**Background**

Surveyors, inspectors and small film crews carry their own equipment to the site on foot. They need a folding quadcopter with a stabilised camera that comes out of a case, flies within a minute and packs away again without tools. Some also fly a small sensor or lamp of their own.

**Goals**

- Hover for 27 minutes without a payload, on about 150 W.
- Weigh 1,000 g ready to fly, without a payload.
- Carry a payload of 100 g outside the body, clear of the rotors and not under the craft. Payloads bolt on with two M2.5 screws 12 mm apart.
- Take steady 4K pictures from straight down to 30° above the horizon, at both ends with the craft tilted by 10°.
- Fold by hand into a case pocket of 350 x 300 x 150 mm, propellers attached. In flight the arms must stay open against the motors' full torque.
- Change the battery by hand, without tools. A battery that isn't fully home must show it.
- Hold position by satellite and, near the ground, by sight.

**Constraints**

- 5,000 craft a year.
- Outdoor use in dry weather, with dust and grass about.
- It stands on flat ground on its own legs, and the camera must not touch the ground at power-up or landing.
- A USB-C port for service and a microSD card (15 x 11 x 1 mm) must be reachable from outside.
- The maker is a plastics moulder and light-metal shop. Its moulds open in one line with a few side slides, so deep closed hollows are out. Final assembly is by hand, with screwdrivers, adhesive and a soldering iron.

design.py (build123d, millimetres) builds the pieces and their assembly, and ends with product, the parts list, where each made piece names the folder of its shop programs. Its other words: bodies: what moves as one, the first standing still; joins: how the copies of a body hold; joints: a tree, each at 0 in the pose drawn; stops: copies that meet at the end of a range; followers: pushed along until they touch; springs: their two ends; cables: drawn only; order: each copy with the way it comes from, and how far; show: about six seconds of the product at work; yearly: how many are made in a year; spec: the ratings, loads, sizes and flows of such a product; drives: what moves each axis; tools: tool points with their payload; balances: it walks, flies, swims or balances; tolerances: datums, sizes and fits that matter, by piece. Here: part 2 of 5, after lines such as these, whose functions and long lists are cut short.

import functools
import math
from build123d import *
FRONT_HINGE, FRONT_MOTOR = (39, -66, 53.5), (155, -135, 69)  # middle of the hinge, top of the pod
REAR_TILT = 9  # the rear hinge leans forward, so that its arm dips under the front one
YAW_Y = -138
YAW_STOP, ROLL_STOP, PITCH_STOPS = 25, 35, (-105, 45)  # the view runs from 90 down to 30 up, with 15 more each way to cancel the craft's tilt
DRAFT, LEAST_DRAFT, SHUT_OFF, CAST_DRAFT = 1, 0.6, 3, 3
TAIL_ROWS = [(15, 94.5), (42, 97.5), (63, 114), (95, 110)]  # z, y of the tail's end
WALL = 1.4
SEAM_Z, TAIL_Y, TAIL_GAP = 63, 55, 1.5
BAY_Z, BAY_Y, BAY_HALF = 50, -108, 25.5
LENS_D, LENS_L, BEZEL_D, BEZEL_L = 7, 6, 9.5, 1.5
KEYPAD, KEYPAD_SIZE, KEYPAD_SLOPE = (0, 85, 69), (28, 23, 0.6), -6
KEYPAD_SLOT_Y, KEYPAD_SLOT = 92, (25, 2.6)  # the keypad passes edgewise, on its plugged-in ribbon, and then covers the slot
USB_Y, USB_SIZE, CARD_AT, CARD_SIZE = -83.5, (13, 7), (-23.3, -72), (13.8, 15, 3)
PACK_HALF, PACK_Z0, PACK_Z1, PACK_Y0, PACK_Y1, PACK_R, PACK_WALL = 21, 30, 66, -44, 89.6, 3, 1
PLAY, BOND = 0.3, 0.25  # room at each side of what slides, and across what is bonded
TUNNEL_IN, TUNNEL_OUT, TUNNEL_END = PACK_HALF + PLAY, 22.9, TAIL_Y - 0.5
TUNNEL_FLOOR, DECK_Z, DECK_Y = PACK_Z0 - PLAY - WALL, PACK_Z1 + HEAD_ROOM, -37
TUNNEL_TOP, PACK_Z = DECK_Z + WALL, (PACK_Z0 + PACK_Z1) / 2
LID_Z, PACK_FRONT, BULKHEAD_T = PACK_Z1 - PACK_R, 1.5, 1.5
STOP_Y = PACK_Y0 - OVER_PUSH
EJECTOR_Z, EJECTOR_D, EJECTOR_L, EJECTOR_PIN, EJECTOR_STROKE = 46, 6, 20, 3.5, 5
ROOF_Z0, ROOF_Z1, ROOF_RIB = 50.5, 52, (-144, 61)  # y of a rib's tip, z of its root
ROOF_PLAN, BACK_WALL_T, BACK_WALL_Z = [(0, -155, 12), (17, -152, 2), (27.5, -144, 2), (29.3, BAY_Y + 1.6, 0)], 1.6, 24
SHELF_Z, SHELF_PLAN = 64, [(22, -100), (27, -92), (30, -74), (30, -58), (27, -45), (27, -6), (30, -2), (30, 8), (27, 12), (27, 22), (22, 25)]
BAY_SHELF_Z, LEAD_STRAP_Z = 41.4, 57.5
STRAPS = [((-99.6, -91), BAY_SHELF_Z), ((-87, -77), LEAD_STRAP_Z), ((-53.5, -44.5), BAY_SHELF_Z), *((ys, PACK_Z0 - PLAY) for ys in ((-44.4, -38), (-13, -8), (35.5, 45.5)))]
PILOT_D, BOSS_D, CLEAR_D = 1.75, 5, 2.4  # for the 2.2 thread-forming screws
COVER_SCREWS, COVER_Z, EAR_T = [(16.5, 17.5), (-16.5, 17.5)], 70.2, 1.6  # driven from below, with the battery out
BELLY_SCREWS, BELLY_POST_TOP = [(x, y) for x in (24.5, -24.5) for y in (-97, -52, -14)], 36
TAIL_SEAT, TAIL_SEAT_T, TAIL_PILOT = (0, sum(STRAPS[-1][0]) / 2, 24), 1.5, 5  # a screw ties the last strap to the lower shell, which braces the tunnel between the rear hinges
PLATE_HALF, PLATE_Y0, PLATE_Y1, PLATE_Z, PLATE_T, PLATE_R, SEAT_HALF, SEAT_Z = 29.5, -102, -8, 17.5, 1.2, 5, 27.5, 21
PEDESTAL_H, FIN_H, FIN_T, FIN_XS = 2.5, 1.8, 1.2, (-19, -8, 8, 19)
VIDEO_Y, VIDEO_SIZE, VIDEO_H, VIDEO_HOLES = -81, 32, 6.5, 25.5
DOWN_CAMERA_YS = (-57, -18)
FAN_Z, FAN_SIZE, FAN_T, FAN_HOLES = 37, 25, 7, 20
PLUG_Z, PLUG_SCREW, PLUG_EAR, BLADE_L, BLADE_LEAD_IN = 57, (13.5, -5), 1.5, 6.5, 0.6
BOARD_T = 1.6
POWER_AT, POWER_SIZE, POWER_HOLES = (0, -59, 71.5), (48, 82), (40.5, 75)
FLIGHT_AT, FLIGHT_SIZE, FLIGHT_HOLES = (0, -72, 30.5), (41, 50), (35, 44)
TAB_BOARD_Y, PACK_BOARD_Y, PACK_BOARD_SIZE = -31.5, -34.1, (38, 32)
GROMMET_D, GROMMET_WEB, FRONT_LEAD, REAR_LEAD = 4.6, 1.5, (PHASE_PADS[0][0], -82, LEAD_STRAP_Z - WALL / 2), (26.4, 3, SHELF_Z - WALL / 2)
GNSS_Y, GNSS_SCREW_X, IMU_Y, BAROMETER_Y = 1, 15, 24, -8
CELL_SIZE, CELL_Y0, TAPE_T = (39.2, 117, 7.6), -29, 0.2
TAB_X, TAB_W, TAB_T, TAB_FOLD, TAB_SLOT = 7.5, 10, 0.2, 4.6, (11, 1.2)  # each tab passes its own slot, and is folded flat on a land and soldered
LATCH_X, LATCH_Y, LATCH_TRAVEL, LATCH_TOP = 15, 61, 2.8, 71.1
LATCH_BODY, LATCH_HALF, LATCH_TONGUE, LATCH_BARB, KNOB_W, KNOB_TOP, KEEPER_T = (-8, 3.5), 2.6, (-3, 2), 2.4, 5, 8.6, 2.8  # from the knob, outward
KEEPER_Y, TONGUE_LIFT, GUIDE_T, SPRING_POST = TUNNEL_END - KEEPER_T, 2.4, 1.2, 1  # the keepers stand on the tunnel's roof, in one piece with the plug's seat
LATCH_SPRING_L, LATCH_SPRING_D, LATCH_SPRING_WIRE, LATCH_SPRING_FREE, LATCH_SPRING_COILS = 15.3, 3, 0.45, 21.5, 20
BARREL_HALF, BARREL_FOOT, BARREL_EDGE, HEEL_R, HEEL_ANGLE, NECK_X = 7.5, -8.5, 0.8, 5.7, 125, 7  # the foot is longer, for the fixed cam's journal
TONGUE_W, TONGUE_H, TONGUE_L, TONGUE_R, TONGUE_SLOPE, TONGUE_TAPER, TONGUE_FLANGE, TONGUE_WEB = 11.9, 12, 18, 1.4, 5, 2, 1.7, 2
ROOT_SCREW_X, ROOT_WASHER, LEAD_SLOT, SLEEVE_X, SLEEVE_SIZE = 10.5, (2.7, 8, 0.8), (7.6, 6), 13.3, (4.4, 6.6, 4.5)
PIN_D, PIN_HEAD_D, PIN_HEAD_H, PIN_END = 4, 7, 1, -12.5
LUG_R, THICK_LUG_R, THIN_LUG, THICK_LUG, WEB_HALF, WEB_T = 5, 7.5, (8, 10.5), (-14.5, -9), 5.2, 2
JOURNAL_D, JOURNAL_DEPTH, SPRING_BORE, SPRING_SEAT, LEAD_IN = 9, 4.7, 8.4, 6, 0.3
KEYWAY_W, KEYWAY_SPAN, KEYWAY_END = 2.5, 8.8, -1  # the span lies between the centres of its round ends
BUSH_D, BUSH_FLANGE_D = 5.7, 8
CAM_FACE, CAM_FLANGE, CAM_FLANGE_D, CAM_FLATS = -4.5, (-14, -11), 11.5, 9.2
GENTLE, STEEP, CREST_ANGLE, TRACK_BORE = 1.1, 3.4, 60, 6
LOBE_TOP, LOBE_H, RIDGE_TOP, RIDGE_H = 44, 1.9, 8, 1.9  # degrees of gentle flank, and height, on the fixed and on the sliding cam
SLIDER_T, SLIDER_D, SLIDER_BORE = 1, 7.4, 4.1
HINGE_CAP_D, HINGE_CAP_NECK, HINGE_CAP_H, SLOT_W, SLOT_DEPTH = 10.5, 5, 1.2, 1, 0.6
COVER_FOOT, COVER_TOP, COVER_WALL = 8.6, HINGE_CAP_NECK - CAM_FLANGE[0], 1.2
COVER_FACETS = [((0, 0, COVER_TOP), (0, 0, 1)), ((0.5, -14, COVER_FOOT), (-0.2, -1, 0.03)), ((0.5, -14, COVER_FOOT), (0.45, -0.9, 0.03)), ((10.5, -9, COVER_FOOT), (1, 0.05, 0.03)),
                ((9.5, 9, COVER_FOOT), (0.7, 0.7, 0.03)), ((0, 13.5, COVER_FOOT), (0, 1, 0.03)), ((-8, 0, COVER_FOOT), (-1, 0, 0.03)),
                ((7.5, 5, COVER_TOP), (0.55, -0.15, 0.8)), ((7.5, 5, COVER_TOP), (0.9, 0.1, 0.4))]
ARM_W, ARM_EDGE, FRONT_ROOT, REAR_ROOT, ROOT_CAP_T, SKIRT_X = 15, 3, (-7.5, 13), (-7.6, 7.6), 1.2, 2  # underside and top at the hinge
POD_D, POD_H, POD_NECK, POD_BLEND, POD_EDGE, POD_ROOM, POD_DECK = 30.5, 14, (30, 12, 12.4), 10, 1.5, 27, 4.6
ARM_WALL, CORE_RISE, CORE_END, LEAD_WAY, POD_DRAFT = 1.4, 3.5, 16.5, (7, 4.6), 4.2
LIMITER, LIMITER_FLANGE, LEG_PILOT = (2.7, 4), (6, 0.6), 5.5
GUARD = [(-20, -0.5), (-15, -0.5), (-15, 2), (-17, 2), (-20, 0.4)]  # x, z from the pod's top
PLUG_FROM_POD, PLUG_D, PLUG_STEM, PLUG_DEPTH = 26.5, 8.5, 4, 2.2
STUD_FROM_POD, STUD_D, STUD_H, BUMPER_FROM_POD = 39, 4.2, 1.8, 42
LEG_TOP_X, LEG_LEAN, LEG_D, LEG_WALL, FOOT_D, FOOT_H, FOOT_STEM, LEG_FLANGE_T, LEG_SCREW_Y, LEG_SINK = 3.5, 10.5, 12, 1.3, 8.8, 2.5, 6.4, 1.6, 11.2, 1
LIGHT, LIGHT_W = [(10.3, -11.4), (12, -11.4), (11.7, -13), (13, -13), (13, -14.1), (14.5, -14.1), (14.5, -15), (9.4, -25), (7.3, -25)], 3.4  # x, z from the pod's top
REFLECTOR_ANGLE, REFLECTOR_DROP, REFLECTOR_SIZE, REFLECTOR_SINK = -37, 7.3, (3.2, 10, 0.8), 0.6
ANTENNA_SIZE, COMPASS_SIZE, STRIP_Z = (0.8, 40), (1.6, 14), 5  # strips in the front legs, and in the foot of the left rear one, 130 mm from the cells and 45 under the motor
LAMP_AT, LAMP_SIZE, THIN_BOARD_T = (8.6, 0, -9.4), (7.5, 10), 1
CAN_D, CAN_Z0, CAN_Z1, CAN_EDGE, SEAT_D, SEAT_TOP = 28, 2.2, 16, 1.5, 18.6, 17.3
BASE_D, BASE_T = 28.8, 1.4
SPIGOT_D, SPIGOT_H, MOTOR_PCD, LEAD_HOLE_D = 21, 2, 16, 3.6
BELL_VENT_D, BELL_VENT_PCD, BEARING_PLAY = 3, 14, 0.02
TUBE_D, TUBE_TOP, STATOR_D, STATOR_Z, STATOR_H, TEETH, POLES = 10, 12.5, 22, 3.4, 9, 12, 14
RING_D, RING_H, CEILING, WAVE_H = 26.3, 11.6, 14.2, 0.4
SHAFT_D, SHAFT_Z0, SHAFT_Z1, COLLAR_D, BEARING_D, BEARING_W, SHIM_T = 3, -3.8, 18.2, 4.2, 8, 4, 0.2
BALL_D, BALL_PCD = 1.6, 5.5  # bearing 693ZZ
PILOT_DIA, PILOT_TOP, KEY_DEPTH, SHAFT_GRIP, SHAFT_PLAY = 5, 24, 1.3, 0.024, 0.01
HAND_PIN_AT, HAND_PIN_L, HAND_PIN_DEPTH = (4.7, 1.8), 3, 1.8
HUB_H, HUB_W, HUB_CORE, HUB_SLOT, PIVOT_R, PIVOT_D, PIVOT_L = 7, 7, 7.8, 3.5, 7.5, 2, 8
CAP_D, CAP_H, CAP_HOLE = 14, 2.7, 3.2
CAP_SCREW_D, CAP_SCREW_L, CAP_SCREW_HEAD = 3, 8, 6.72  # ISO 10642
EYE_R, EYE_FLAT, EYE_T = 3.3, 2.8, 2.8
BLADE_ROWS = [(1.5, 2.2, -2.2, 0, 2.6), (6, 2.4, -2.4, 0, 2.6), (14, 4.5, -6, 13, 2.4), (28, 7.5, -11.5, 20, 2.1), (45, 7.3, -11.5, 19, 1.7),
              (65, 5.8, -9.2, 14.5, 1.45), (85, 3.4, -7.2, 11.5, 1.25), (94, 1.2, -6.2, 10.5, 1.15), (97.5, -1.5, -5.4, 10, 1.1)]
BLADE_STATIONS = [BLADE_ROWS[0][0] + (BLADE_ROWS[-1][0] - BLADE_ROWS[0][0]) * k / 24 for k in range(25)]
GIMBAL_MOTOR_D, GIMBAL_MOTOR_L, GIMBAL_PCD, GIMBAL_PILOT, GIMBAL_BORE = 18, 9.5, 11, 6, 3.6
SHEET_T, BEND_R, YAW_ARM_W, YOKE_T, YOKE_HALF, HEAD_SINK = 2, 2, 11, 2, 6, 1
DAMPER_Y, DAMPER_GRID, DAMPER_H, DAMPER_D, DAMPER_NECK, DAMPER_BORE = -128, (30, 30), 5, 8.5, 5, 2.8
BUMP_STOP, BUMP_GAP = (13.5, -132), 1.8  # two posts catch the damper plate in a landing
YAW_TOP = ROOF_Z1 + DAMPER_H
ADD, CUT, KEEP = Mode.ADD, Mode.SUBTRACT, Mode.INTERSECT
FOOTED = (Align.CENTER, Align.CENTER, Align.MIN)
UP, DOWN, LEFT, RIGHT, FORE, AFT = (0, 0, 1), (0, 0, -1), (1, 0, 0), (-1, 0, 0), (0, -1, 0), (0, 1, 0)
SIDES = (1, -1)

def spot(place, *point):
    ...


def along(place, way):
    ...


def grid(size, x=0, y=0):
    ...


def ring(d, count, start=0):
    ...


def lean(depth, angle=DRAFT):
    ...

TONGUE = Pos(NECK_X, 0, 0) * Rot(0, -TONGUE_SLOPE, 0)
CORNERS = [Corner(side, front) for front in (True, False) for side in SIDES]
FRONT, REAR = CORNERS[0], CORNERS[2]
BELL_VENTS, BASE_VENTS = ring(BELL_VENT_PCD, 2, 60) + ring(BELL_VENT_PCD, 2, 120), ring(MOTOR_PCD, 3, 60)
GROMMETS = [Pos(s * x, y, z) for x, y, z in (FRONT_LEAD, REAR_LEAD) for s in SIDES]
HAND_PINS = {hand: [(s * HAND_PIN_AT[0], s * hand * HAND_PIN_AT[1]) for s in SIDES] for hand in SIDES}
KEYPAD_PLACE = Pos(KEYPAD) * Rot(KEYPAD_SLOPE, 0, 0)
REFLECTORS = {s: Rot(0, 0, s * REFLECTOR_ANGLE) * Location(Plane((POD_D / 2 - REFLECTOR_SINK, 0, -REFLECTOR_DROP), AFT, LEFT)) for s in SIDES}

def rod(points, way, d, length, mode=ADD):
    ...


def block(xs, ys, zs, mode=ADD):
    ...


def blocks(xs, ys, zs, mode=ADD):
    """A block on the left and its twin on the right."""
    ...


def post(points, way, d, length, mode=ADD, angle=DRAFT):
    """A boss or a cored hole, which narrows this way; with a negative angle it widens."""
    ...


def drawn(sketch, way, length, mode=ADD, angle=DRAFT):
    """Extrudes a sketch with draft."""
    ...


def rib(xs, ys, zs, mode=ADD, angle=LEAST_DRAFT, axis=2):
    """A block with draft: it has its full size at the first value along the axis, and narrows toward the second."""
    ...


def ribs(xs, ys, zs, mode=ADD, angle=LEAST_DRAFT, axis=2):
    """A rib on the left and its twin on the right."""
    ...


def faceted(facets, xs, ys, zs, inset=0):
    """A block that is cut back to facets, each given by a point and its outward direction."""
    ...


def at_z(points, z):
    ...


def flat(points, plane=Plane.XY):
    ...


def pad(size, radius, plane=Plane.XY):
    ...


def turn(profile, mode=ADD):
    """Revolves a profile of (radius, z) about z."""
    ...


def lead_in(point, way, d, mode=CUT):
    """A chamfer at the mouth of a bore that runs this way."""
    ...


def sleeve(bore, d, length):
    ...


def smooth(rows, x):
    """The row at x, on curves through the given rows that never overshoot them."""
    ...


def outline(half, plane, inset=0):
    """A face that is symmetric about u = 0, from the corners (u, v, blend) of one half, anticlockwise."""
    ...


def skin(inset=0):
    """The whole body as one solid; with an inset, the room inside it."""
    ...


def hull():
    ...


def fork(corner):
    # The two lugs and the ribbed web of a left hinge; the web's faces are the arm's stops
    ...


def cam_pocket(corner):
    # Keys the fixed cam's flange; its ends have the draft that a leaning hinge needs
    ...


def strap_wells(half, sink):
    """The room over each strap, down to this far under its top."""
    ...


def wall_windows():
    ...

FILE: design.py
@functools.cache
def frame_moulding():
    # A channel over the battery, with the four forks, the gimbal's roof and the posts of the boards
    left = lambda points: [p for p in points if p[0] > 0]
    back, plug_seat, stop = BAY_Y + BACK_WALL_T, PLUG_Z - 4, STOP_Y + lean(LID_Z - BAY_SHELF_Z, LEAST_DRAFT)
    across = lambda points: extrude(flat(points, Plane.XZ.offset(-BAY_Y)), TAIL_Y - BAY_Y, dir=AFT)
    with BuildPart() as room:
        across([(0, 20), (TUNNEL_IN + lean(DECK_Z - 20, LEAST_DRAFT), 20), (TUNNEL_IN, DECK_Z), (0, DECK_Z)])
        add(strap_wells(30, WALL), mode=CUT)
    with BuildPart() as wells:
        across([(0, 20), (TUNNEL_IN, 20), (TUNNEL_IN, PACK_Z0 - PLAY), (TUNNEL_IN + lean(80 - PACK_Z0, LEAST_DRAFT), 80), (0, 80)])
        add(strap_wells(30, 0), mode=KEEP)
    with BuildPart() as part:
        section = [(0, TUNNEL_FLOOR), (TUNNEL_OUT - 0.1, TUNNEL_FLOOR), (TUNNEL_OUT, BELLY_POST_TOP), (TUNNEL_OUT, SHELF_Z), (TUNNEL_OUT - 0.1, TUNNEL_TOP), (0, TUNNEL_TOP)]
        extrude(flat(section, Plane.XZ.offset(-back + 0.5)), TUNNEL_END - back + 0.5, dir=AFT)
        extrude(flat([(BAY_Y, SHELF_Z), (DECK_Y - 5, SHELF_Z), (DECK_Y, TUNNEL_TOP), (BAY_Y, TUNNEL_TOP)], Plane.YZ), 30, dir=LEFT, mode=CUT)
        add(room.part, mode=CUT)
        add(wells.part, mode=CUT)
        block((0, TUNNEL_IN), (stop, PACK_Y0), (PACK_Z0, LID_Z), CUT)
        block((0, FAN_SIZE / 2 + 2), (back, STRAPS[0][0][1] + 1), (20, LID_Z), CUT)
        extrude(pad((28, 14), 3, Plane((0, -26, TUNNEL_TOP))), -WALL, mode=CUT)
        # A shelf along each wall spreads the moments of the arms' stops
        with BuildPart(mode=Mode.PRIVATE) as shelf:
            extrude(flat(SHELF_PLAN, Plane.XY.offset(SHELF_Z)), 2, dir=DOWN)
            split(bisect_by=Plane((REAR_LEAD[0], 0, SHELF_Z - WALL), z_dir=(-lean(1), 0, 1)))
        add(shelf.part)
        add(wall_windows(), mode=CUT)
        for corner in (FRONT, REAR):
            add(fork(corner))
            add(cam_pocket(corner), mode=CUT)
        rib((TUNNEL_OUT + 1.5, FRONT_HINGE[0] - THICK_LUG_R), (FRONT_HINGE[1] - 5.5, FRONT_HINGE[1] + 5.5), [FRONT_HINGE[2] + z for z in (THICK_LUG[0], CAM_FLANGE[1])], CUT, DRAFT)
        # Gimbal bay: the roof with its rib, stops and holes, and the back wall with the fan's grille and guide
        extrude(outline(ROOF_PLAN, Plane.XY.offset(ROOF_Z0)), ROOF_Z1 - ROOF_Z0)
        with BuildPart(mode=Mode.PRIVATE) as gusset:
            rib((TUNNEL_IN + 0.1, TUNNEL_OUT), (ROOF_RIB[0], back + 1), (ROOF_Z1, ROOF_RIB[1]), angle=DRAFT)
            extrude(flat([(ROOF_RIB[0], ROOF_Z1), (back - 0.4, ROOF_Z1), (back - 0.4, ROOF_RIB[1]), (ROOF_RIB[0], ROOF_Z1 + 1)], Plane.YZ), 30, dir=LEFT, mode=KEEP)
        add(gusset.part)
        rib((-1, ROOF_PLAN[-1][0] - 0.2), (BAY_Y, back), (ROOF_Z0, BACK_WALL_Z))
        for x, top in ((2, 11), (6, 10), (10, 7)):
            rib((x - 1.35, x + 1.35), (BAY_Y - 1, back + 1), (BACK_WALL_Z, FAN_Z + top), CUT)
        rib((FAN_SIZE / 2 + 0.1, FAN_SIZE / 2 + 1.6), (BAY_Y + 0.5, back + 3), (ROOF_Z1, FAN_Z - 5))
        post([(*BUMP_STOP, ROOF_Z1)], UP, 3, DAMPER_H - BUMP_GAP)
        with Locations(Pos(0, YAW_Y, 0) * Rot(0, 0, -YAW_STOP)):  # the yaw arm's stop
            block((YAW_ARM_W / 2, YAW_ARM_W / 2 + 2.4), (13, 18), (YAW_TOP - GIMBAL_MOTOR_L - SHEET_T, ROOF_Z0))
        rod([(0, YAW_Y, ROOF_Z0)], UP, GIMBAL_MOTOR_D + 4, 2, CUT)
        rod(at_z(left(grid(DAMPER_GRID, 0, DAMPER_Y)), ROOF_Z0), UP, DAMPER_NECK, 2, CUT)
        # The battery's stop, with the seat of its plug and the saddle of the ejector; the keeper of a latch
        rib((-1, TUNNEL_IN + 0.7), (stop - BULKHEAD_T, stop), (BAY_SHELF_Z, plug_seat))
        rib((-1, EJECTOR_D / 2 + 2.2), (STOP_Y - 6, stop - 1), (BAY_SHELF_Z, EJECTOR_Z + 1))
        for d, length in ((EJECTOR_D + BOND, 7), (EJECTOR_D + 1.5 + BOND, stop - STOP_Y + 1)):
            with BuildSketch(Plane((0, stop, EJECTOR_Z), LEFT, FORE)):
                Circle(d / 2)
                Rectangle(d, 10, align=(Align.CENTER, Align.MIN))
            extrude(amount=length, mode=CUT)
        block((0, (EJECTOR_D + 1.5 + BOND) / 2), (stop - BULKHEAD_T, stop), (EJECTOR_Z + 1, plug_seat), CUT)
        block((LATCH_X + LATCH_TONGUE[1] + 0.4, TUNNEL_IN), (KEEPER_Y, TUNNEL_END), (TUNNEL_TOP, LATCH_TOP - 0.2))
        # Posts: each with the point where its screw enters, the way in, and its length
        front_post, rear_post = sorted(at_z(left(grid(POWER_HOLES, *POWER_AT[:2])), POWER_AT[2]), key=lambda p: p[1])
        for points, way, length in (([front_post], DOWN, POWER_AT[2] - BAY_SHELF_Z), ([rear_post, (GNSS_SCREW_X, GNSS_Y, POWER_AT[2])], DOWN, POWER_AT[2] - TUNNEL_TOP),
                                    (at_z(left(grid(FLIGHT_HOLES, *FLIGHT_AT[:2])), FLIGHT_AT[2] + BOARD_T), UP, BAY_SHELF_Z - WALL - FLIGHT_AT[2] - BOARD_T),
                                    ([(PLUG_SCREW[0], STOP_Y + PLUG_SCREW[1], plug_seat)], DOWN, plug_seat - BAY_SHELF_Z), (at_z(left(BELLY_SCREWS), SEAT_Z), UP, BELLY_POST_TOP - SEAT_Z)):
            post(points, way, BOSS_D, length, angle=-LEAST_DRAFT)
            rod(points, way, PILOT_D, 6, CUT)
        post([(*COVER_SCREWS[0], TUNNEL_TOP)], UP, BOSS_D + 2.6, COVER_Z - TUNNEL_TOP, angle=SHUT_OFF)
        rod([(*COVER_SCREWS[0], COVER_Z - EAR_T)], DOWN, BOSS_D - 0.2, 3, CUT)
        rod([(*COVER_SCREWS[0], COVER_Z)], DOWN, CLEAR_D + 0.2, 3, CUT)
        rod([spot(place, 0, 0, -1) for place in GROMMETS[::2]], UP, GROMMET_D, 2, CUT)
        split(bisect_by=Plane.YZ)
        mirror(about=Plane.YZ)
        post([TAIL_SEAT], UP, BOSS_D, TUNNEL_FLOOR - TAIL_SEAT[2], angle=-LEAST_DRAFT)
        rod([TAIL_SEAT], UP, PILOT_D, TAIL_PILOT, CUT)
        rib((-TUNNEL_OUT - 1, -TUNNEL_IN + 1), (USB_Y - USB_SIZE[0] / 2, USB_Y + USB_SIZE[0] / 2), (TUNNEL_FLOOR - 1, FLIGHT_AT[2] + 3.2 + USB_SIZE[1] / 2), CUT, DRAFT)
    return part.part


def make_frame():
    # Both bores of each hinge are drilled and reamed in line
    with BuildPart() as part:
        add(frame_moulding())
        for corner in CORNERS:
            rod([spot(corner.cam, 0, 0, CAM_FLANGE[1])], along(corner.cam, UP), JOURNAL_D, THICK_LUG[1] - CAM_FLANGE[1], CUT)
            rod([spot(corner.cam, 0, 0, THIN_LUG[0])], along(corner.cam, UP), PIN_D, THIN_LUG[1] - THIN_LUG[0], CUT)
    return part.part


def hinge_cover(inset=0):
    return faceted(COVER_FACETS, (-20, 20), (-20, 20), (COVER_FOOT, 25), inset)


def cover_notch():
    # Passes the lug's neck
    neck = THICK_LUG_R + lean(10) + 0.2
    with BuildPart() as part:
        rib((-10, -6.5), (-neck, neck), (COVER_FOOT, 0.1 - THICK_LUG[0]))
    return part.part


def make_left_hinge_cover():
    """The faceted block on a rear hinge. It straddles the upper lug's neck, and the slotted cap holds it down on two ribs."""
    with BuildPart() as part:
        add(hinge_cover())
        add(hinge_cover(COVER_WALL), mode=CUT)
        with BuildPart(mode=Mode.PRIVATE) as inside:
            for xs in ((5.2, 6.3), (-7.6, -5.2)):
                rib(xs, (-15, 15), (COVER_TOP, -THICK_LUG[0]))
            add(hinge_cover(COVER_WALL / 2), mode=KEEP)
        add(inside.part)
        add(cover_notch(), mode=CUT)
        rod([(0, 0, COVER_TOP)], DOWN, 6.2, COVER_WALL, CUT)
    return part.part


def make_right_hinge_cover():
    return mirror(make_left_hinge_cover(), Plane.YZ)


def heat_casting():
    # Closes the belly, cools the video module on a raised seat and carries the downward cameras; z from its seat
    middle, low, screws = (PLATE_Y0 + PLATE_Y1) / 2, -PLATE_T - FIN_H, grid((VIDEO_HOLES, VIDEO_HOLES), 0, VIDEO_Y)
    cameras = [(0, y) for y in DOWN_CAMERA_YS]
    with BuildPart() as part:
        drawn(pad((2 * PLATE_HALF, PLATE_Y1 - PLATE_Y0), PLATE_R, Plane((0, middle, 0))), DOWN, PLATE_T, angle=CAST_DRAFT)
        drawn(pad((VIDEO_SIZE + 2, VIDEO_SIZE + 2), 3, Plane((0, VIDEO_Y, PEDESTAL_H))), DOWN, PEDESTAL_H, angle=-2 * CAST_DRAFT)
        drawn(pad((VIDEO_SIZE - 0.6, VIDEO_SIZE - 0.6), 1.7, Plane((0, VIDEO_Y, PEDESTAL_H - PLATE_T))), DOWN, PEDESTAL_H, CUT, -2 * CAST_DRAFT)
        for x in FIN_XS:
            drawn(pad((FIN_T, PLATE_Y1 - PLATE_Y0 - 6), 0.5, Plane((x, middle, low))), UP, FIN_H, angle=-CAST_DRAFT)
            if abs(x) < VIDEO_SIZE / 2:
                rib((x - FIN_T / 2 - lean(FIN_H, CAST_DRAFT), x + FIN_T / 2 + lean(FIN_H, CAST_DRAFT)), (VIDEO_Y - VIDEO_SIZE / 2, VIDEO_Y + VIDEO_SIZE / 2), (-PLATE_T, PEDESTAL_H - PLATE_T), angle=-CAST_DRAFT)
        post(at_z(screws, low), UP, 5.6, PEDESTAL_H - PLATE_T - low, angle=-CAST_DRAFT)
        post(at_z(cameras, 0), UP, LENS_D + 3.4, PEDESTAL_H, angle=CAST_DRAFT)
        post(at_z(cameras, -PLATE_T), DOWN, LENS_D + 3.4, FIN_H, angle=CAST_DRAFT)
        post(at_z(cameras, -PLATE_T), UP, LENS_D + 0.1, PEDESTAL_H + PLATE_T, CUT, -CAST_DRAFT)
        post(at_z(cameras, -PLATE_T), DOWN, LENS_D - 1.5, FIN_H, CUT, -CAST_DRAFT)
        post(at_z(BELLY_SCREWS, 0), DOWN, CLEAR_D + 0.2, PLATE_T, CUT, -CAST_DRAFT)
        drawn(pad((6, 5.6), 1, Plane((0, PLATE_Y1, 0))), DOWN, PLATE_T, CUT, -CAST_DRAFT)  # clears the lower shell's gate
    return part.part


def make_heat_plate():
    with BuildPart() as part:
        add(heat_casting())
        rod(at_z(grid((VIDEO_HOLES, VIDEO_HOLES), 0, VIDEO_Y), PEDESTAL_H), DOWN, 2, 8, CUT)
    return part.part


def make_bezel():
    with BuildPart() as part:
        turn([(3, -BEZEL_L), (BEZEL_D / 2, -BEZEL_L), (BEZEL_D / 2, 0), (BEZEL_D / 2 - 0.3, 0.3), (3.9, 0.3), (3, -0.6)])
    return part.part


# ---- Battery
def tray(side, front, back, floor):
    """The battery's tray as a solid, less these walls."""
    with BuildPart() as part:
        rib((side - PACK_HALF, PACK_HALF - side), (PACK_Y0 + front, PACK_Y1 - back), (LID_Z, PACK_Z0 + floor))
        fillet(part.faces().sort_by(Axis.Z)[0].edges().filter_by(Axis.Y), PACK_R - side)
    return part.part


def tray_notches():
    # The front one takes the socket, with a groove for its flange; the keypad's ribbon is laid in the rear one before the lid goes on
    wall = PACK_Y0 + PACK_FRONT
    with BuildPart() as part:
        rib((-10.1, 10.1), (PACK_Y0 - 1, wall + 3.5), (PLUG_Z - 4, LID_Z), angle=-LEAST_DRAFT)
        rib((-11.6, 11.6), (wall - 0.05, wall + 1.3), (PLUG_Z - 4, LID_Z), angle=-LEAST_DRAFT)
        block((-4, 4), (PACK_Y1 - 2, PACK_Y1 + 1), (LID_Z - 1, LID_Z))
    return part.part


def make_battery_case():
    # An open tray: cells, boards and socket are soldered together first and lowered in as one. A plain bulkhead stops the cells
    wall, floor, edge = PACK_Y0 + PACK_FRONT, PACK_Z0 + PACK_WALL / 2, PACK_BOARD_SIZE[0] / 2
    bulkhead, boards = (CELL_Y0 - 0.1 - BULKHEAD_T, CELL_Y0 - 0.1), PACK_BOARD_Y - THIN_BOARD_T - BOND / 2
    with BuildPart() as part:
        add(tray(0, 0, 0, 0))
        chamfer([e for e in part.faces().sort_by(Axis.Y)[0].edges() if e.center().Z < LID_Z - 1], 0.6)
        add(tray(PACK_WALL, PACK_FRONT, PACK_WALL, PACK_WALL), mode=CUT)
        with BuildPart(mode=Mode.PRIVATE) as walls:
            rib((TAB_SLOT[0] / 2 - TAB_X, TAB_X - TAB_SLOT[0] / 2), bulkhead, (floor, LID_Z - 2))
            ribs((TAB_X + TAB_SLOT[0] / 2, PACK_HALF + 1), bulkhead, (floor, LID_Z - 2))
            ribs((edge - 1, PACK_HALF + 1), (boards - BULKHEAD_T, boards), (floor, LID_Z - 2))
            blocks((edge - 6, PACK_HALF), (boards - 0.5, bulkhead[0] + 0.5), (floor, PACK_Z - PACK_BOARD_SIZE[1] / 2))  # the boards stand on these
            ribs((9.8, 13.2), (wall - 1, wall + 3), (floor, LID_Z))
            add(tray(PACK_WALL / 2, PACK_FRONT / 2, PACK_WALL / 2, PACK_WALL / 2), mode=KEEP)
        add(walls.part)
        add(tray_notches(), mode=CUT)
    return part.part


def latch_way():
    """From the middle outward: where a latch's spring starts, and the ends of its slider's travel."""
    return SPRING_POST, LATCH_X + LATCH_BODY[0] - LATCH_TRAVEL, LATCH_X + LATCH_BODY[1]


def make_battery_lid():
    # Bonded on the tray. Its front tongue shuts the socket in, its rear ones locate it, and the latches slide in a channel on its top
    section = lambda y, less: pad((2 * (PACK_HALF - less), 4 * PACK_R - 2 * less), PACK_R - less, Plane((0, y, LID_Z - PACK_R), LEFT, AFT))
    (seat, inner, outer), guide, back = latch_way(), LATCH_HALF + PLAY, PACK_Y1 - PACK_WALL - BOND / 2
    with BuildPart() as part:
        extrude(section(PACK_Y0, 0), PACK_Y1 - PACK_Y0)
        chamfer(part.faces().sort_by(Axis.Y)[0].edges(), 0.6)
        extrude(section(PACK_Y0 + PACK_FRONT, PACK_WALL), PACK_Y1 - PACK_WALL - PACK_Y0 - PACK_FRONT, mode=CUT)
        block((-30, 30), (PACK_Y0, PACK_Y1), (LID_Z, PACK_Z1 + 1), KEEP)
        block((-10, 10), (PACK_Y0 + 0.6, PACK_Y0 + PACK_FRONT + 1.2), (PLUG_Z + 4.1, PACK_Z1 - PACK_WALL))
        blocks((7, 17), (back - PACK_WALL, back), (LID_Z - 1.2, PACK_Z1 - PACK_WALL))
        blocks((7, 17), (back, back + PACK_WALL / 2), (LID_Z, PACK_Z1 - PACK_WALL))
        with BuildPart(mode=Mode.PRIVATE) as channel:
            block((-outer - GUIDE_T, outer + GUIDE_T), (LATCH_Y - guide - GUIDE_T, LATCH_Y + guide + GUIDE_T), (PACK_Z1 - 0.7, PACK_Z1 + TONGUE_LIFT - PLAY))
            block((-seat, seat), (LATCH_Y - guide, LATCH_Y + guide), (PACK_Z1, PACK_Z1 + LATCH_SPRING_D))
            blocks((inner, outer), (LATCH_Y - guide, LATCH_Y + guide), (PACK_Z1, LATCH_TOP), CUT)
            blocks((seat, inner), (LATCH_Y - 1.7, LATCH_Y + 1.7), (PACK_Z1, LATCH_TOP), CUT)
        add(channel.part)
    return part.part


def tail_openings():
    """The keypad's recess with its slot, and a notch for each latch's knob."""
    with BuildPart() as part:
        drawn(pad((KEYPAD_SIZE[0] + 0.8, KEYPAD_SIZE[1] + 0.8), 2.4, Plane(KEYPAD_PLACE)), along(KEYPAD_PLACE, UP), 12, angle=KEYPAD_SLOPE - DRAFT)
        extrude(pad(KEYPAD_SLOT, 1, Plane((0, KEYPAD_SLOT_Y, PACK_Z1))), 6)
        blocks((LATCH_X - KNOB_W / 2 - LATCH_TRAVEL - PLAY, LATCH_X + KNOB_W / 2 + PLAY), (TAIL_Y, LATCH_Y + LATCH_HALF + PLAY), (LATCH_TOP - 1, 80))
    return part.part


def make_tail_cap():
    """The battery's cap, which is the tail of the body."""
    start, end = TAIL_Y + TAIL_GAP, TAIL_ROWS[2][1]
    with BuildPart() as part:
        add(hull())
        with BuildPart(mode=Mode.PRIVATE) as inside:  # ribs that are bonded to the tray, two that hold the latches down, and the keypad's floor
            for z in (PACK_Z0 + 7, LID_Z - 12):
                ribs((PACK_HALF - 1, 40), (start, end), (z - 0.45, z + 0.45), angle=-LEAST_DRAFT, axis=1)
            ribs((11.55, 12.45), (start, end), (20, PACK_Z0 + 1), angle=-LEAST_DRAFT, axis=1)
            ribs((7.9, 8.9), (start, KEYPAD[1]), (LATCH_TOP, 80), angle=-LEAST_DRAFT, axis=1)
            with BuildPart(mode=Mode.PRIVATE) as floor:
                rib((-KEYPAD_SIZE[0] / 2 - 2, KEYPAD_SIZE[0] / 2 + 2), (-KEYPAD_SIZE[1] / 2 - 2, 35), (-1, 6), angle=-LEAST_DRAFT, axis=1)
            add(KEYPAD_PLACE * floor.part)
            add(skin(WALL / 2), mode=KEEP)
        add(inside.part)
        block((-50, 50), (start, 130), (0, 95), KEEP)
        rib((-PACK_HALF, PACK_HALF), (PACK_Y1 + BOND / 2, start), (PACK_Z0 - BOND / 2, LID_Z), CUT, -LEAST_DRAFT, axis=1)
        add(tail_openings(), mode=CUT)
    return part.part


def latch_hollow():
    # The spring's channel, and the core of the knob
    with BuildPart() as part:
        block((LATCH_BODY[0], SPRING_POST + LATCH_SPRING_L - LATCH_X), (-1.7, 1.7), (0, LATCH_SPRING_D + 0.2))
        post([(0, 0, LATCH_SPRING_D)], UP, 2.4, KNOB_TOP - LATCH_SPRING_D - 1.5)
    return part.part


def make_left_latch():
    """A slider with a knob and a barbed tongue; z from the battery's top."""
    top, hook, (inner, outer) = LATCH_TOP - PACK_Z1 - PLAY, KEEPER_Y - LATCH_Y, LATCH_TONGUE
    with BuildPart() as part:
        drawn(pad((KNOB_W, KNOB_W), 1, Plane.XY.offset(top)), UP, KNOB_TOP - top)
        chamfer(part.faces().sort_by(Axis.Z)[-1].edges(), 0.5)
        # Slider and tongue
        block(LATCH_BODY, (-LATCH_HALF, LATCH_HALF), (0, top))
        tongue = [(inner, 0), (inner, hook - 5.5), (outer - 0.4, hook - 5.5), (outer + LATCH_BARB, hook - 1), (outer + LATCH_BARB, hook), (outer, hook), (outer, 0)]
        extrude(flat(tongue, Plane.XY.offset(TONGUE_LIFT)), top - TONGUE_LIFT, dir=UP)
        add(latch_hollow(), mode=CUT)
    return part.part


def make_right_latch():
    return mirror(make_left_latch(), Plane.YZ)


# ---- Hinge
def heel():
    """The corners of the root fitting's outline on +y: where the heel's arc ends, and where its flat ends."""
    a = math.radians(HEEL_ANGLE)
    x, y = HEEL_R * math.cos(a), HEEL_R * math.sin(a)
    return (x, y), (x - (BARREL_HALF - y) * math.tan(a), BARREL_HALF)


def tongue_section(x, play=0, head=0):
    """The tongue's outline at x from the shoulder, with play all round and with head room on +z."""
    size = TONGUE_W - 2 * lean(x) + 2 * play, TONGUE_H - 2 * lean(x, TONGUE_TAPER) + 2 * play + head
    return pad(size, TONGUE_R + play, Plane((x, 0, head / 2), AFT, LEFT))

def root_casting():
    (ax, ay), (fx, fy) = heel()
    side = [(ax, ay), (fx, fy), (NECK_X, fy)]
    with BuildPart() as tongue:
        loft([tongue_section(x) for x in (-1, TONGUE_L)], ruled=True)
        room = lambda x: TONGUE_H / 2 - lean(x, TONGUE_TAPER) - TONGUE_FLANGE
        for s in SIDES:
            channel = flat([(0.5, -room(0.5)), (TONGUE_L + 1, -room(TONGUE_L + 1)), (TONGUE_L + 1, room(TONGUE_L + 1)), (0.5, room(0.5))], Plane.XZ.offset(s * TONGUE_W / 2))
            drawn(channel, (0, s, 0), (TONGUE_W - TONGUE_WEB) / 2, CUT, CAST_DRAFT)
        rod([(ROOT_SCREW_X, 0, -room(0) - 0.5)], UP, BOSS_D, 2 * room(0) + 1)
    with BuildPart() as part:
        with BuildSketch(Plane.XY.offset(BARREL_FOOT)):
            with BuildLine():
                Polyline(*side, *[(x, -y) for x, y in reversed(side)])
                ThreePointArc((ax, -ay), (-HEEL_R, 0), (ax, ay))
            make_face()
        extrude(amount=BARREL_HALF - BARREL_FOOT, dir=UP)
        fillet(part.edges().filter_by(Axis.X), BARREL_EDGE)
        add(TONGUE * tongue.part)
    return part.part


def make_root_fitting():
    with BuildPart() as part:
        add(root_casting())
        rod([(0, 0, SPRING_SEAT)], DOWN, SPRING_BORE, 20, CUT)
        rod([(0, 0, BARREL_FOOT)], UP, JOURNAL_D, JOURNAL_DEPTH, CUT)
        lead_in((0, 0, BARREL_FOOT), UP, JOURNAL_D)
        with BuildSketch(Plane.XY.offset(KEYWAY_END)):
            SlotCenterToCenter(KEYWAY_SPAN, KEYWAY_W, rotation=90)
        extrude(amount=-10, mode=CUT)
        rod([(0, 0, 0)], UP, BUSH_D, 10, CUT)
        lead_in((0, 0, BARREL_HALF), DOWN, BUSH_D)
        mouth = spot(TONGUE, ROOT_SCREW_X, 0, -TONGUE_H / 2)
        rod([mouth], along(TONGUE, UP), 2.5, 6, CUT)
        rod([mouth], along(TONGUE, UP), 2.05, TONGUE_H, CUT)
    return part.part


def make_hinge_bush():
    r, fit = PIN_D / 2, BUSH_D / 2 + 0.012
    with BuildPart() as part:
        turn([(r, SPRING_SEAT), (fit - 0.2, SPRING_SEAT), (fit, SPRING_SEAT + 0.3), (fit, BARREL_HALF), (BUSH_FLANGE_D / 2, BARREL_HALF), (BUSH_FLANGE_D / 2, THIN_LUG[0]), (r, THIN_LUG[0])])
    return part.part


def make_hinge_pin():
    r, head = PIN_D / 2 - 0.02, THIN_LUG[1] + PIN_HEAD_H
    with BuildPart() as part:
        turn([(0, PIN_END), (r - 0.3, PIN_END), (r, PIN_END + 0.3), (r, THIN_LUG[1]), (PIN_HEAD_D / 2, THIN_LUG[1]), (PIN_HEAD_D / 2, head - 0.3), (PIN_HEAD_D / 2 - 0.3, head), (0, head)])
        rod([(0, 0, PIN_END)], UP, 2.5, 5.5, CUT)
        rod([(0, 0, PIN_END)], UP, 2.05, 7, CUT)
        block((-5, 5), (-SLOT_W / 2, SLOT_W / 2), (head - SLOT_DEPTH, head), CUT)
    return part.part


def flank(top, height):
    """Half a lobe, as (degrees from its crest, height) at the crest, the knee and the foot."""
    knee = height - GENTLE * math.radians(top)
    return [(0, height), (top, knee), (top + math.degrees(knee / STEEP), 0)]


def lobes(top, height):
    """Two lobes on z = 0 with their crests on the y axis, wider than any cam and sunk 0.5 into it."""
    half, inner, outer = flank(top, height), TRACK_BORE / 2 - 0.5, CAM_FLANGE_D / 2
    corners = [*((-a, z) for a, z in half[:0:-1]), *half]
    section = lambda a, z: Rot(0, 0, a) * flat([(inner, -0.5), (outer, -0.5), (outer, z), (inner, z)], Plane.XZ)
    with BuildPart() as part:
        for crest in (90, 270):
            for (a, z), (b, w) in zip(corners, corners[1:]):
                loft([section(crest + a + (b - a) * k / 5, z + (w - z) * k / 5) for k in range(6)])
    return part.part


def make_fixed_cam():
    """Keyed to the frame by its flats. Its steep flanks run on 7 degrees past the arm's stops, more than play and the frame's scatter can take."""
    r, flange, floor = JOURNAL_D / 2 - 0.025, CAM_FLANGE_D / 2, CAM_FACE - LOBE_H
    with BuildPart() as part:
        add(Pos(0, 0, floor) * lobes(LOBE_TOP, LOBE_H))
        rod([(0, 0, floor)], DOWN, CAM_FLANGE_D + 1, floor - CAM_FLANGE[0])
        turn([(0, CAM_FLANGE[0]), (flange, CAM_FLANGE[0]), (flange, CAM_FLANGE[1]), (r, CAM_FLANGE[1]), (r, CAM_FACE - LEAD_IN), (r - 2 * LEAD_IN, CAM_FACE + LEAD_IN), (0, CAM_FACE + LEAD_IN)], KEEP)
        block((-CAM_FLATS / 2, CAM_FLATS / 2), (-10, 10), (-20, 0), KEEP)
        rod([(0, 0, floor)], UP, TRACK_BORE, LOBE_H + 1, CUT)
        rod([(0, 0, PIN_END)], UP, PIN_D + 0.1, 10, CUT)
        rod([(0, 0, PIN_END)], DOWN, 2.7, 3, CUT)
    return part.part


def slider_outline():
    with BuildSketch() as sketch:
        Circle(SLIDER_D / 2)
        SlotCenterToCenter(KEYWAY_SPAN - 0.1, KEYWAY_W - 0.08, rotation=90)
        fillet([v for v in sketch.vertices() if abs(math.hypot(v.X, v.Y) - SLIDER_D / 2) < 0.01 and abs(v.Y) > 1], 1.05)
    return sketch.sketch


def make_sliding_cam():
    """Two ears key it to the root fitting, as far out as the ramps bear, so that it can't jam; drawn with its lobes upward.
    Ramps, ears and journal are packed with PTFE grease."""
    with BuildPart() as part:
        add(lobes(RIDGE_TOP, RIDGE_H))
        rod([(0, 0, 0)], DOWN, CAM_FLANGE_D + 1, SLIDER_T)
        rod([(0, 0, 0)], UP, TRACK_BORE, RIDGE_H + 1, CUT)
        extrude(slider_outline(), 5, both=True, mode=KEEP)
        rod([(0, 0, -5)], UP, SLIDER_BORE, 10, CUT)
    return part.part


def make_hinge_cap():
    """The slotted screw that retains a rear cartridge; z from the cam's flange."""
    r, top = HINGE_CAP_D / 2, HINGE_CAP_NECK + HINGE_CAP_H
    with BuildPart() as part:
        turn([(0, -6), (0.95, -6), (1.25, -5.7), (1.25, 0), (3, 0), (3, HINGE_CAP_NECK), (r, HINGE_CAP_NECK), (r, top - 0.4), (r - 0.4, top), (0, top)])
        block((-7, 7), (-SLOT_W / 2, SLOT_W / 2), (top - SLOT_DEPTH, top), CUT)
    return part.part


# ---- Arms
def in_arm(corner, place):
    return corner.arm.inverse() * place


def upright(corner, place):
    """A place at the hinge in the arm's coordinates, with its z upward."""
    return in_arm(corner, place) * Rot(0 if corner.front else 180, 0, 0)


def arm_core(corner):
    # The hollow of a left arm: it fits the fitting's tongue, narrows all the way, and opens into the pod
    pod, top, (neck, neck_w, neck_h) = corner.length, corner.rise, POD_NECK
    rise, play = CORE_RISE * corner.front, BOND / 2
    mouth = upright(corner, corner.tongue)
    roll = Rot(math.degrees(math.asin(along(mouth, AFT)[2])), 0, 0)
    head = lambda x: (FRONT_ROOT[1] - ARM_WALL - TONGUE_H / 2 - play - lean(x, 1.5)) * corner.front
    low, high = top - neck_h + ARM_WALL + 1.1, top - ARM_WALL - 0.7 * (not corner.front)
    last = lambda x, size, z: Pos(x, 0, z) * roll * pad(size, TONGUE_R - 0.4, Plane((0, 0, 0), AFT, LEFT))
    with BuildPart() as part:
        loft([*(mouth * tongue_section(x, play, head(x)) for x in (-3, TONGUE_L + 0.5)), last(pod - CORE_END, (neck_w - 2 * ARM_WALL - 0.6, high - low), (low + high) / 2)], ruled=True)
        way = low + 0.2 + LEAD_WAY[1] / 2
        loft([last(pod - CORE_END + x, [v - 2 * lean(x) for v in LEAD_WAY], way + lean(x, rise)) for x in (-0.5, 5)], ruled=True)
        if corner.front:  # a rib under the roof bears on the tongue
            with BuildPart(mode=Mode.PRIVATE) as spine:
                rib((-4, pod), (-0.42, 0.42), (0, 20), angle=-LEAST_DRAFT, axis=0)
                split(bisect_by=Plane((0, 0, TONGUE_H / 2 + play), z_dir=(lean(1, TONGUE_TAPER), 0, 1)))
            add(mouth * spine.part, mode=CUT)
    return part.part


def pod_room(corner):
    with BuildPart() as part:
        post([(corner.length, 0, corner.rise - POD_H)], UP, POD_ROOM, POD_H - POD_DECK, angle=POD_DRAFT)
    return part.part


def leg_posts(corner):
    """Where the leg's screws enter a left arm."""
    return [(corner.length, s * LEG_SCREW_Y, corner.rise - POD_H + LEG_SINK + LEG_FLANGE_T) for s in SIDES]


def arm(corner):
    """A left arm with its pod, along +x from the hinge."""
    pod, top, (neck, neck_w, neck_h) = corner.length, corner.rise, POD_NECK
    (under, over), tongue = FRONT_ROOT if corner.front else REAR_ROOT, in_arm(corner, corner.tongue)
    section = lambda x, w, z0, z1, radius: pad((w, z1 - z0), radius, Plane((x, 0, (z0 + z1) / 2), AFT, LEFT))
    with BuildPart() as part:
        with BuildSketch(Plane((pod, 0, top))) as plan:
            Circle(POD_D / 2)
            Rectangle(neck, neck_w, align=(Align.MAX, Align.CENTER))
            fillet([v for v in plan.vertices() if -neck + 1 < v.X < 0], POD_BLEND)
        extrude(amount=-POD_H)
        with BuildSketch(Plane.XZ) as belly:
            Polygon((pod - neck - 5, top - 20), (pod + 20, top - 20), (pod + 20, top - POD_H), (pod - 14, top - POD_H), (pod - 22, top - neck_h), (pod - neck - 5, top - neck_h), align=None)
            fillet([v for v in belly.vertices() if pod - neck < v.X < pod], 15)
        extrude(amount=20, both=True, mode=CUT)
        rims = [e for e in part.edges() if e.center().X > pod - neck + 0.1 and abs(e.tangent_at(0.5).Z) < 0.5 and (abs(e.position_at(0.3).Y) > neck_w / 2 - 0.1 or e.center().X > pod)]
        fillet([e for e in rims if e.geom_type != GeomType.LINE or abs(e.tangent_at(0.5).Y) < 0.5], POD_EDGE)
        loft([upright(corner, corner.hinge) * section(NECK_X, ARM_W, under, over, ARM_EDGE), section(pod - neck, neck_w, top - neck_h, top, POD_EDGE)], ruled=True)
        # The bumper, and the seat of the root screw's washer
        x = pod - BUMPER_FROM_POD if corner.front else 18
        belly_z = under + (top - neck_h - under) * (x - NECK_X) / (pod - neck - NECK_X)
        drawn(pad((8.6 if corner.front else 12.6, 4.4), 1.4, Plane((x, 0, belly_z + 0.9))), DOWN, 4.9, angle=POD_DRAFT)
        seat = spot(tongue, ROOT_SCREW_X, 0, -BARREL_HALF)
        rod([seat], along(tongue, UP), ROOT_WASHER[1] + 0.5, 1)
        add(arm_core(corner), mode=CUT)
        rod([seat], along(tongue, UP), 2.9, 2.5, CUT)
        if corner.front:
            add(root_cap())
        # The leads leave on the side that folds against the body
        with BuildPart(mode=Mode.PRIVATE) as slot:
            rib((-2, LEAD_SLOT[0]), (3, 10), (-LEAD_SLOT[1] / 2, LEAD_SLOT[1] / 2), angle=-REAR_TILT, axis=1)
        add(tongue * slot.part, mode=CUT)
        # Pod: the motor's seat above, the leg's posts below
        add(pod_room(corner), mode=CUT)
        post([(pod, 0, top - SPIGOT_H)], UP, SPIGOT_D + BOND, SPIGOT_H, CUT, -POD_DRAFT)
        rod([(pod, 0, top)], DOWN, POD_D + 0.5, 0.3, CUT)
        extrude(Pos(pod, 0, top) * flat(GUARD, Plane.XZ), 3, both=True)
        rod([(pod, 0, top)], DOWN, 8, POD_DECK, CUT)
        limiters = [(pod + x, y, top - POD_DECK + LIMITER_FLANGE[1]) for x, y in ring(MOTOR_PCD, 3)]
        rod(limiters, UP, LIMITER[1] + 0.2, POD_DECK, CUT)
        rod([(pod - MOTOR_PCD / 2 - 1, 0, top)], DOWN, 6.5, POD_DECK, CUT)
        rod([(pod + x, y, top) for x, y in BASE_VENTS[::2]], DOWN, LEAD_HOLE_D + 0.4, POD_DECK, CUT)
        posts = leg_posts(corner)
        height = top - POD_DECK - posts[0][2]
        post(posts, UP, BOSS_D - 0.2, height, angle=-POD_DRAFT)
        post([(pod + x, s * y, posts[0][2]) for a in (42, 148) for x, y in ring(POD_ROOM - 1.4, 1, a) for s in SIDES], UP, 3, height, angle=-POD_DRAFT)
        post(limiters, DOWN, LIMITER_FLANGE[0] + PLAY, height + 1, CUT, -POD_DRAFT)
        rod(posts, UP, PILOT_D, LEG_PILOT, CUT)
        rod([(pod - PLUG_FROM_POD, 0, top)], DOWN, PLUG_STEM, PLUG_DEPTH, CUT)
        post([(pod - PLUG_FROM_POD, 0, top - PLUG_DEPTH)], DOWN, PLUG_STEM, 3, CUT, POD_DRAFT)
        if corner.front:
            recess = Pos(pod, 0, top) * REFLECTORS[1]
            drawn(pad([v + PLAY for v in REFLECTOR_SIZE[:2]], 0.4, Plane(recess)), along(recess, UP), 1, CUT, -55)
    return part.part


def root_cap():
    """The round end of a front arm, over the hinge's lug and pin, with a skirt on its leading side."""
    top, half = FRONT_ROOT[1], ARM_W / 2

    def dome(inset):
        with BuildPart() as solid:
            with BuildSketch(Plane.XY.offset(BARREL_HALF + PLAY)):
                Circle(half - inset)
                Rectangle(NECK_X + 2, ARM_W - 2 * inset, align=(Align.MIN, Align.CENTER))
            extrude(amount=top - inset - BARREL_HALF - PLAY)
            fillet([e for e in solid.edges().group_by(Axis.Z)[-1] if e.center().X < NECK_X], ARM_EDGE - inset)
        return solid.part

    with BuildPart() as part:
        add(dome(0))
        add(dome(ROOT_CAP_T), mode=CUT)
        block((NECK_X, NECK_X + 3), (-half, half), (0, top), CUT)
        clear = THIN_LUG[1] + PLAY
        block((-half, 0), (-half, half), (0, top - ROOT_CAP_T), CUT)  # slides over the pin's head
        block((-half, NECK_X), (0, half), (0, clear), CUT)
        block((-half, SKIRT_X), (-half, 0), (0, clear), CUT)
    return part.part


@functools.cache
def front_arm():
    return arm(FRONT)


def make_left_front_arm():
    """This arm alone has a stud, to clip an accessory on."""
    with BuildPart() as part:
        add(front_arm())
        post([(FRONT.length - STUD_FROM_POD, 0, FRONT.rise - 1)], UP, STUD_D + 0.2, STUD_H + 1, angle=POD_DRAFT)
        fillet(part.edges().filter_by(GeomType.CIRCLE).sort_by_distance((FRONT.length - STUD_FROM_POD, 0, FRONT.rise + STUD_H + 5))[0], 0.8)
    return part.part


def make_right_front_arm():
    return mirror(front_arm(), Plane.XZ)


@functools.cache
def make_left_rear_arm():
    return arm(REAR)


def make_right_rear_arm():
    return mirror(make_left_rear_arm(), Plane.XZ)


def leg_bore(corner):
    with BuildPart() as part:
        length = corner.leg_length
        with Locations(corner.leg * Pos(0, 0, -length)):
            Cone(FOOT_STEM / 2, LEG_D / 2 - LEG_WALL + 0.1, length + 5, align=FOOTED)
    return part.part


def make_strip(corner, thick, length):
    """A printed strip that wedges into the leg's bore, just over the foot."""
    radius = lambda z: FOOT_STEM / 2 + (LEG_D / 2 - LEG_WALL + 0.1 - FOOT_STEM / 2) * (z + STRIP_Z) / (corner.leg_length + 5)
    low, high = (math.sqrt(radius(z) ** 2 - thick ** 2 / 4) for z in (0, length))
    with BuildPart() as part:
        extrude(flat([(-low, 0), (low, 0), (high, length), (-high, length)], Plane.YZ), thick / 2, both=True)
    return part.part


def leg(corner):
    """A hollow tapered leg on a flange that closes the pod; z from the pod's top. The flange's rim and holes lean with the leg."""
    length, under, way = corner.leg_length, LEG_SINK - POD_H, along(corner.leg, UP)
    floor, slant = under + LEG_FLANGE_T, LEG_FLANGE_T / way[2]
    with BuildPart() as part:
        with Locations(corner.leg * Pos(0, 0, -length)):
            Cone(FOOT_D / 2, LEG_D / 2 + 0.1, length + 3, align=FOOTED)
        block((-20, 20), (-20, 20), (under, 0), CUT)
        with BuildSketch(Plane((-slant * way[0] / 2, 0, under))):
            Circle(POD_ROOM / 2 - 0.55)
            with Locations(*[(0, s * (LEG_SCREW_Y + 2)) for s in SIDES]):
                SlotCenterToCenter(4, CLEAR_D + 0.2, rotation=90, mode=CUT)
            with Locations(*[ring(MOTOR_PCD + 1, 1, a)[0] for a in (135, 180, 225)]):  # the motor's air leaves here
                Circle(2.25, mode=CUT)
            with Locations((LIGHT[2][0] - 0.7, 0)):
                Rectangle(2, LIGHT_W + BOND, mode=CUT)
        extrude(amount=slant, dir=way)
        for s in SIDES:  # ledges of the lamp board
            block((LAMP_AT[0] - 1, LAMP_AT[0] + 2.9), (s * 4, s * 5.4), (floor, LAMP_AT[2] - THIN_BOARD_T))
        add(leg_bore(corner), mode=CUT)
    return part.part


def make_front_leg():
    return leg(FRONT)


def make_rear_leg():
    return leg(REAR)


def make_light_cover():
    """A clear wedge that leads the lamp's light out beside the leg."""
    with BuildPart() as part:
        extrude(flat(LIGHT, Plane.XZ), LIGHT_W / 2, both=True)
    return part.part


def make_foot():
    with BuildPart() as part:
        rod([(0, 0, 0)], DOWN, FOOT_D, FOOT_H)
        fillet(part.edges().sort_by(Axis.Z)[0], 1.8)
        turn([(1.6, 0), ((FOOT_STEM - BOND) / 2, 0), ((FOOT_STEM - BOND) / 2, 3.4), (FOOT_STEM / 2 - 0.6, 4), (1.7, 4)])
    return part.part


def make_arm_plug():
    """Closes the hole of the pin that steadies the arm's core in the mould."""
    r, stem = PLUG_D / 2, PLUG_STEM / 2 + 0.15
    with BuildPart() as part:
        turn([(0, -PLUG_DEPTH), (stem - 0.4, -PLUG_DEPTH), (stem, 0.4 - PLUG_DEPTH), (stem, 0), (r, 0), (r, 1.6), (r - 0.7, 2.2), (2.6, 2.2), (2, 1.4), (0, 1.4)])
    return part.part


# ---- Motor and propeller
def make_motor_base():
    seat, lower, upper = (BEARING_D + BEARING_PLAY) / 2, -SPIGOT_H + BEARING_W, TUBE_TOP - BEARING_W
    with BuildPart() as part:
        turn([(seat, -SPIGOT_H), (SPIGOT_D / 2, -SPIGOT_H), (SPIGOT_D / 2, 0), (BASE_D / 2, 0), (BASE_D / 2, BASE_T), (TUBE_D / 2 + 0.75, BASE_T), (TUBE_D / 2 + 0.75, STATOR_Z),
              (TUBE_D / 2 - 0.02, STATOR_Z), (TUBE_D / 2 - 0.02, TUBE_TOP), (seat, TUBE_TOP), (seat, upper), (seat - 0.5, upper), (seat - 0.5, lower), (seat, lower)])
        chamfer([e for e in part.edges().filter_by(GeomType.CIRCLE) if e.center().Z in (-SPIGOT_H, TUBE_TOP) or e.radius > BASE_D / 2 - 0.1 and e.center().Z > 1], 0.3)
        rod(at_z(ring(MOTOR_PCD, 3), -SPIGOT_H), UP, 2.5, SPIGOT_H + BASE_T, CUT)
        rod(at_z(BASE_VENTS, -SPIGOT_H), UP, LEAD_HOLE_D, SPIGOT_H + BASE_T, CUT)
    return part.part


def make_motor_bell():
    with BuildPart() as part:
        rod([(0, 0, CAN_Z0)], UP, CAN_D, CAN_Z1 - CAN_Z0)
        fillet(part.edges().sort_by(Axis.Z)[-1], CAN_EDGE)
        turn([(0, CAN_Z1), (SEAT_D / 2, CAN_Z1), (SEAT_D / 2, SEAT_TOP), (PILOT_DIA / 2 - 0.02, SEAT_TOP), (PILOT_DIA / 2 - 0.02, PILOT_TOP - 0.3),
              (PILOT_DIA / 2 - 0.32, PILOT_TOP), (0, PILOT_TOP)])
        rod([(0, 0, CAN_Z0)], UP, RING_D + 0.05, CEILING - CAN_Z0, CUT)
        lead_in((0, 0, CAN_Z0), UP, RING_D + 0.05)  # the magnet ring is bonded in on the bench, up to the ceiling
        rod([(0, 0, CEILING)], UP, SHAFT_D, PILOT_TOP - CEILING, CUT)  # reamed below for the shaft, tapped above for the cap's screw
        rod(at_z(ring(2 * PIVOT_R, 2), SEAT_TOP), DOWN, PIVOT_D + 0.2, KEY_DEPTH, CUT)  # the blades' pins key the hub here
        rod(at_z(HAND_PINS[1] + HAND_PINS[-1], SEAT_TOP), DOWN, PIVOT_D + 0.05, HAND_PIN_DEPTH, CUT)  # one pair takes the pins of the motor's hand
        rod(at_z(BELL_VENTS, CEILING), UP, BELL_VENT_D, SEAT_TOP - CEILING, CUT)
    return part.part


def make_motor_shaft():
    # Pressed into the bell and held under the base by a clip. It slides in its bearings, so that a wave washer under its collar preloads them and takes up 0.25 each way
    r, fit, groove = (SHAFT_D - SHAFT_PLAY) / 2, (SHAFT_D + SHAFT_GRIP) / 2, -SPIGOT_H - SHIM_T
    with BuildPart() as part:
        turn([(0, SHAFT_Z0), (r - 0.3, SHAFT_Z0), (r, SHAFT_Z0 + 0.3), (r, groove - 0.65), (1.15, groove - 0.65), (1.15, groove), (r, groove), (r, TUBE_TOP + WAVE_H), (COLLAR_D / 2, TUBE_TOP + WAVE_H),
              (COLLAR_D / 2, CEILING), (fit, CEILING), (fit, SHAFT_Z1 - 0.3), (fit - 0.3, SHAFT_Z1), (0, SHAFT_Z1)])
    return part.part


def make_inner_ring():
    with BuildPart() as part:
        add(sleeve(SHAFT_D, 4.6, BEARING_W))
        with Locations((0, 0, BEARING_W / 2)):
            Torus(BALL_PCD / 2, BALL_D / 2)
    return part.part


def make_outer_ring():
    with BuildPart() as part:
        add(sleeve(4.7, BEARING_D, BEARING_W))
        with Locations((0, 0, BEARING_W / 2)):
            Torus(BALL_PCD / 2, BALL_D / 2 + 0.05, mode=CUT)
    return part.part


def make_stator():
    # Twelve wound teeth
    with BuildPart() as part:
        with BuildSketch(Plane.XY.offset(STATOR_Z)):
            Circle(STATOR_D / 2)
            Circle(STATOR_D / 2 - 0.8, mode=CUT)
            with PolarLocations(STATOR_D / 2, TEETH, 180 / TEETH):
                Rectangle(3, 1.4, mode=CUT)
            Circle(6.3)
            Circle(TUBE_D / 2, mode=CUT)
        extrude(amount=STATOR_H)
        with Locations((0, 0, STATOR_Z + STATOR_H / 2)), PolarLocations(8.2, TEETH):
            Box(4.2, 2.9, STATOR_H + 2.6)
    return part.part


def make_magnet_ring():
    # Fourteen magnets in a steel ring
    with BuildPart() as part:
        add(Pos(0, 0, CEILING - RING_H) * sleeve(RING_D - 1.4, RING_D, RING_H))
        with Locations((0, 0, STATOR_Z + STATOR_H / 2)), PolarLocations(STATOR_D / 2 + 0.25 + 0.65, POLES):
            Box(1.3, 4, STATOR_H + 1)
    return part.part


def hub_outline():
    with BuildSketch() as sketch:
        SlotCenterToCenter(2 * PIVOT_R, HUB_W)
        Circle(HUB_W / 2 + 1.5)
        fillet([v for v in sketch.vertices() if abs(v.X) < PIVOT_R - 1 and abs(v.Y) > 1], 2.5)
    return sketch.sketch


def make_propeller_hub():
    """A fork at each end for a blade; z from its underside. It is turned over for clockwise blades, and then fits only the pins of a clockwise motor."""
    with BuildPart() as part:
        extrude(hub_outline(), HUB_H)
        blocks((HUB_CORE / 2, 15), (-10, 10), ((HUB_H - HUB_SLOT) / 2, (HUB_H + HUB_SLOT) / 2), CUT)
        rod([(0, 0, 0)], UP, PILOT_DIA, HUB_H, CUT)
        rod(at_z(ring(2 * PIVOT_R, 2), 0), UP, PIVOT_D, HUB_H, CUT)
        rod(at_z(HAND_PINS[1], 0), UP, PIVOT_D + 0.2, HUB_H, CUT)
    return part.part


def make_propeller_cap():
    """Clamps the hub and shuts in the blades' pins; z from its bearing face."""
    r, hole, head = CAP_D / 2, CAP_HOLE / 2, CAP_SCREW_HEAD / 2
    with BuildPart() as part:
        turn([(hole, 0), (r, 0), (r, CAP_H - 1.2), (r - 1.2, CAP_H - 0.3), (4, CAP_H), (head, CAP_H), (hole, CAP_H - head + hole)])
    return part.part


def aerofoil(x, hand):
    """The upper and the lower curve of a blade's section, each from the leading to the trailing edge."""
    lead, trail, angle, thick = smooth(BLADE_ROWS, x)
    slope = math.tan(math.radians(angle))
    camber = 0.25 * slope * (lead - trail) / 2
    shape = [(0, 0, 0), (0, 0.6, 0), (0.15, 0.62, 1), (0.85, 0.4, 1), (1, 0.55, 0), (1, 0, 0)]  # along the chord, share of the thickness, of the camber
    point = lambda t, z: (x, hand * (lead + (trail - lead) * t), slope * (lead + (trail - lead) * t + (lead - trail) * 0.08) + z)
    return [Edge.make_bezier(*[point(t, way * share * thick + bow * camber) for t, share, bow in shape]) for way in SIDES]


def blade_eye():
    # Its back is flat, so that the gate's mark clears the hub
    with BuildPart() as part:
        Cylinder(EYE_R, EYE_T)
        block((-EYE_R, -EYE_FLAT), (-EYE_R, EYE_R), (-EYE_T, EYE_T), CUT)
    return part.part


def blade(hand):
    sections = [Face(Wire(aerofoil(x, hand))) for x in BLADE_STATIONS]
    with BuildPart() as part:
        loft(sections[:2], ruled=True)
        add(blade_eye())
        loft(sections[1:])
        Cylinder(PIVOT_D / 2 + 0.1, EYE_T, mode=CUT)
    return part.part


def make_anticlockwise_blade():
    return blade(1)


def make_clockwise_blade():
    return blade(-1)
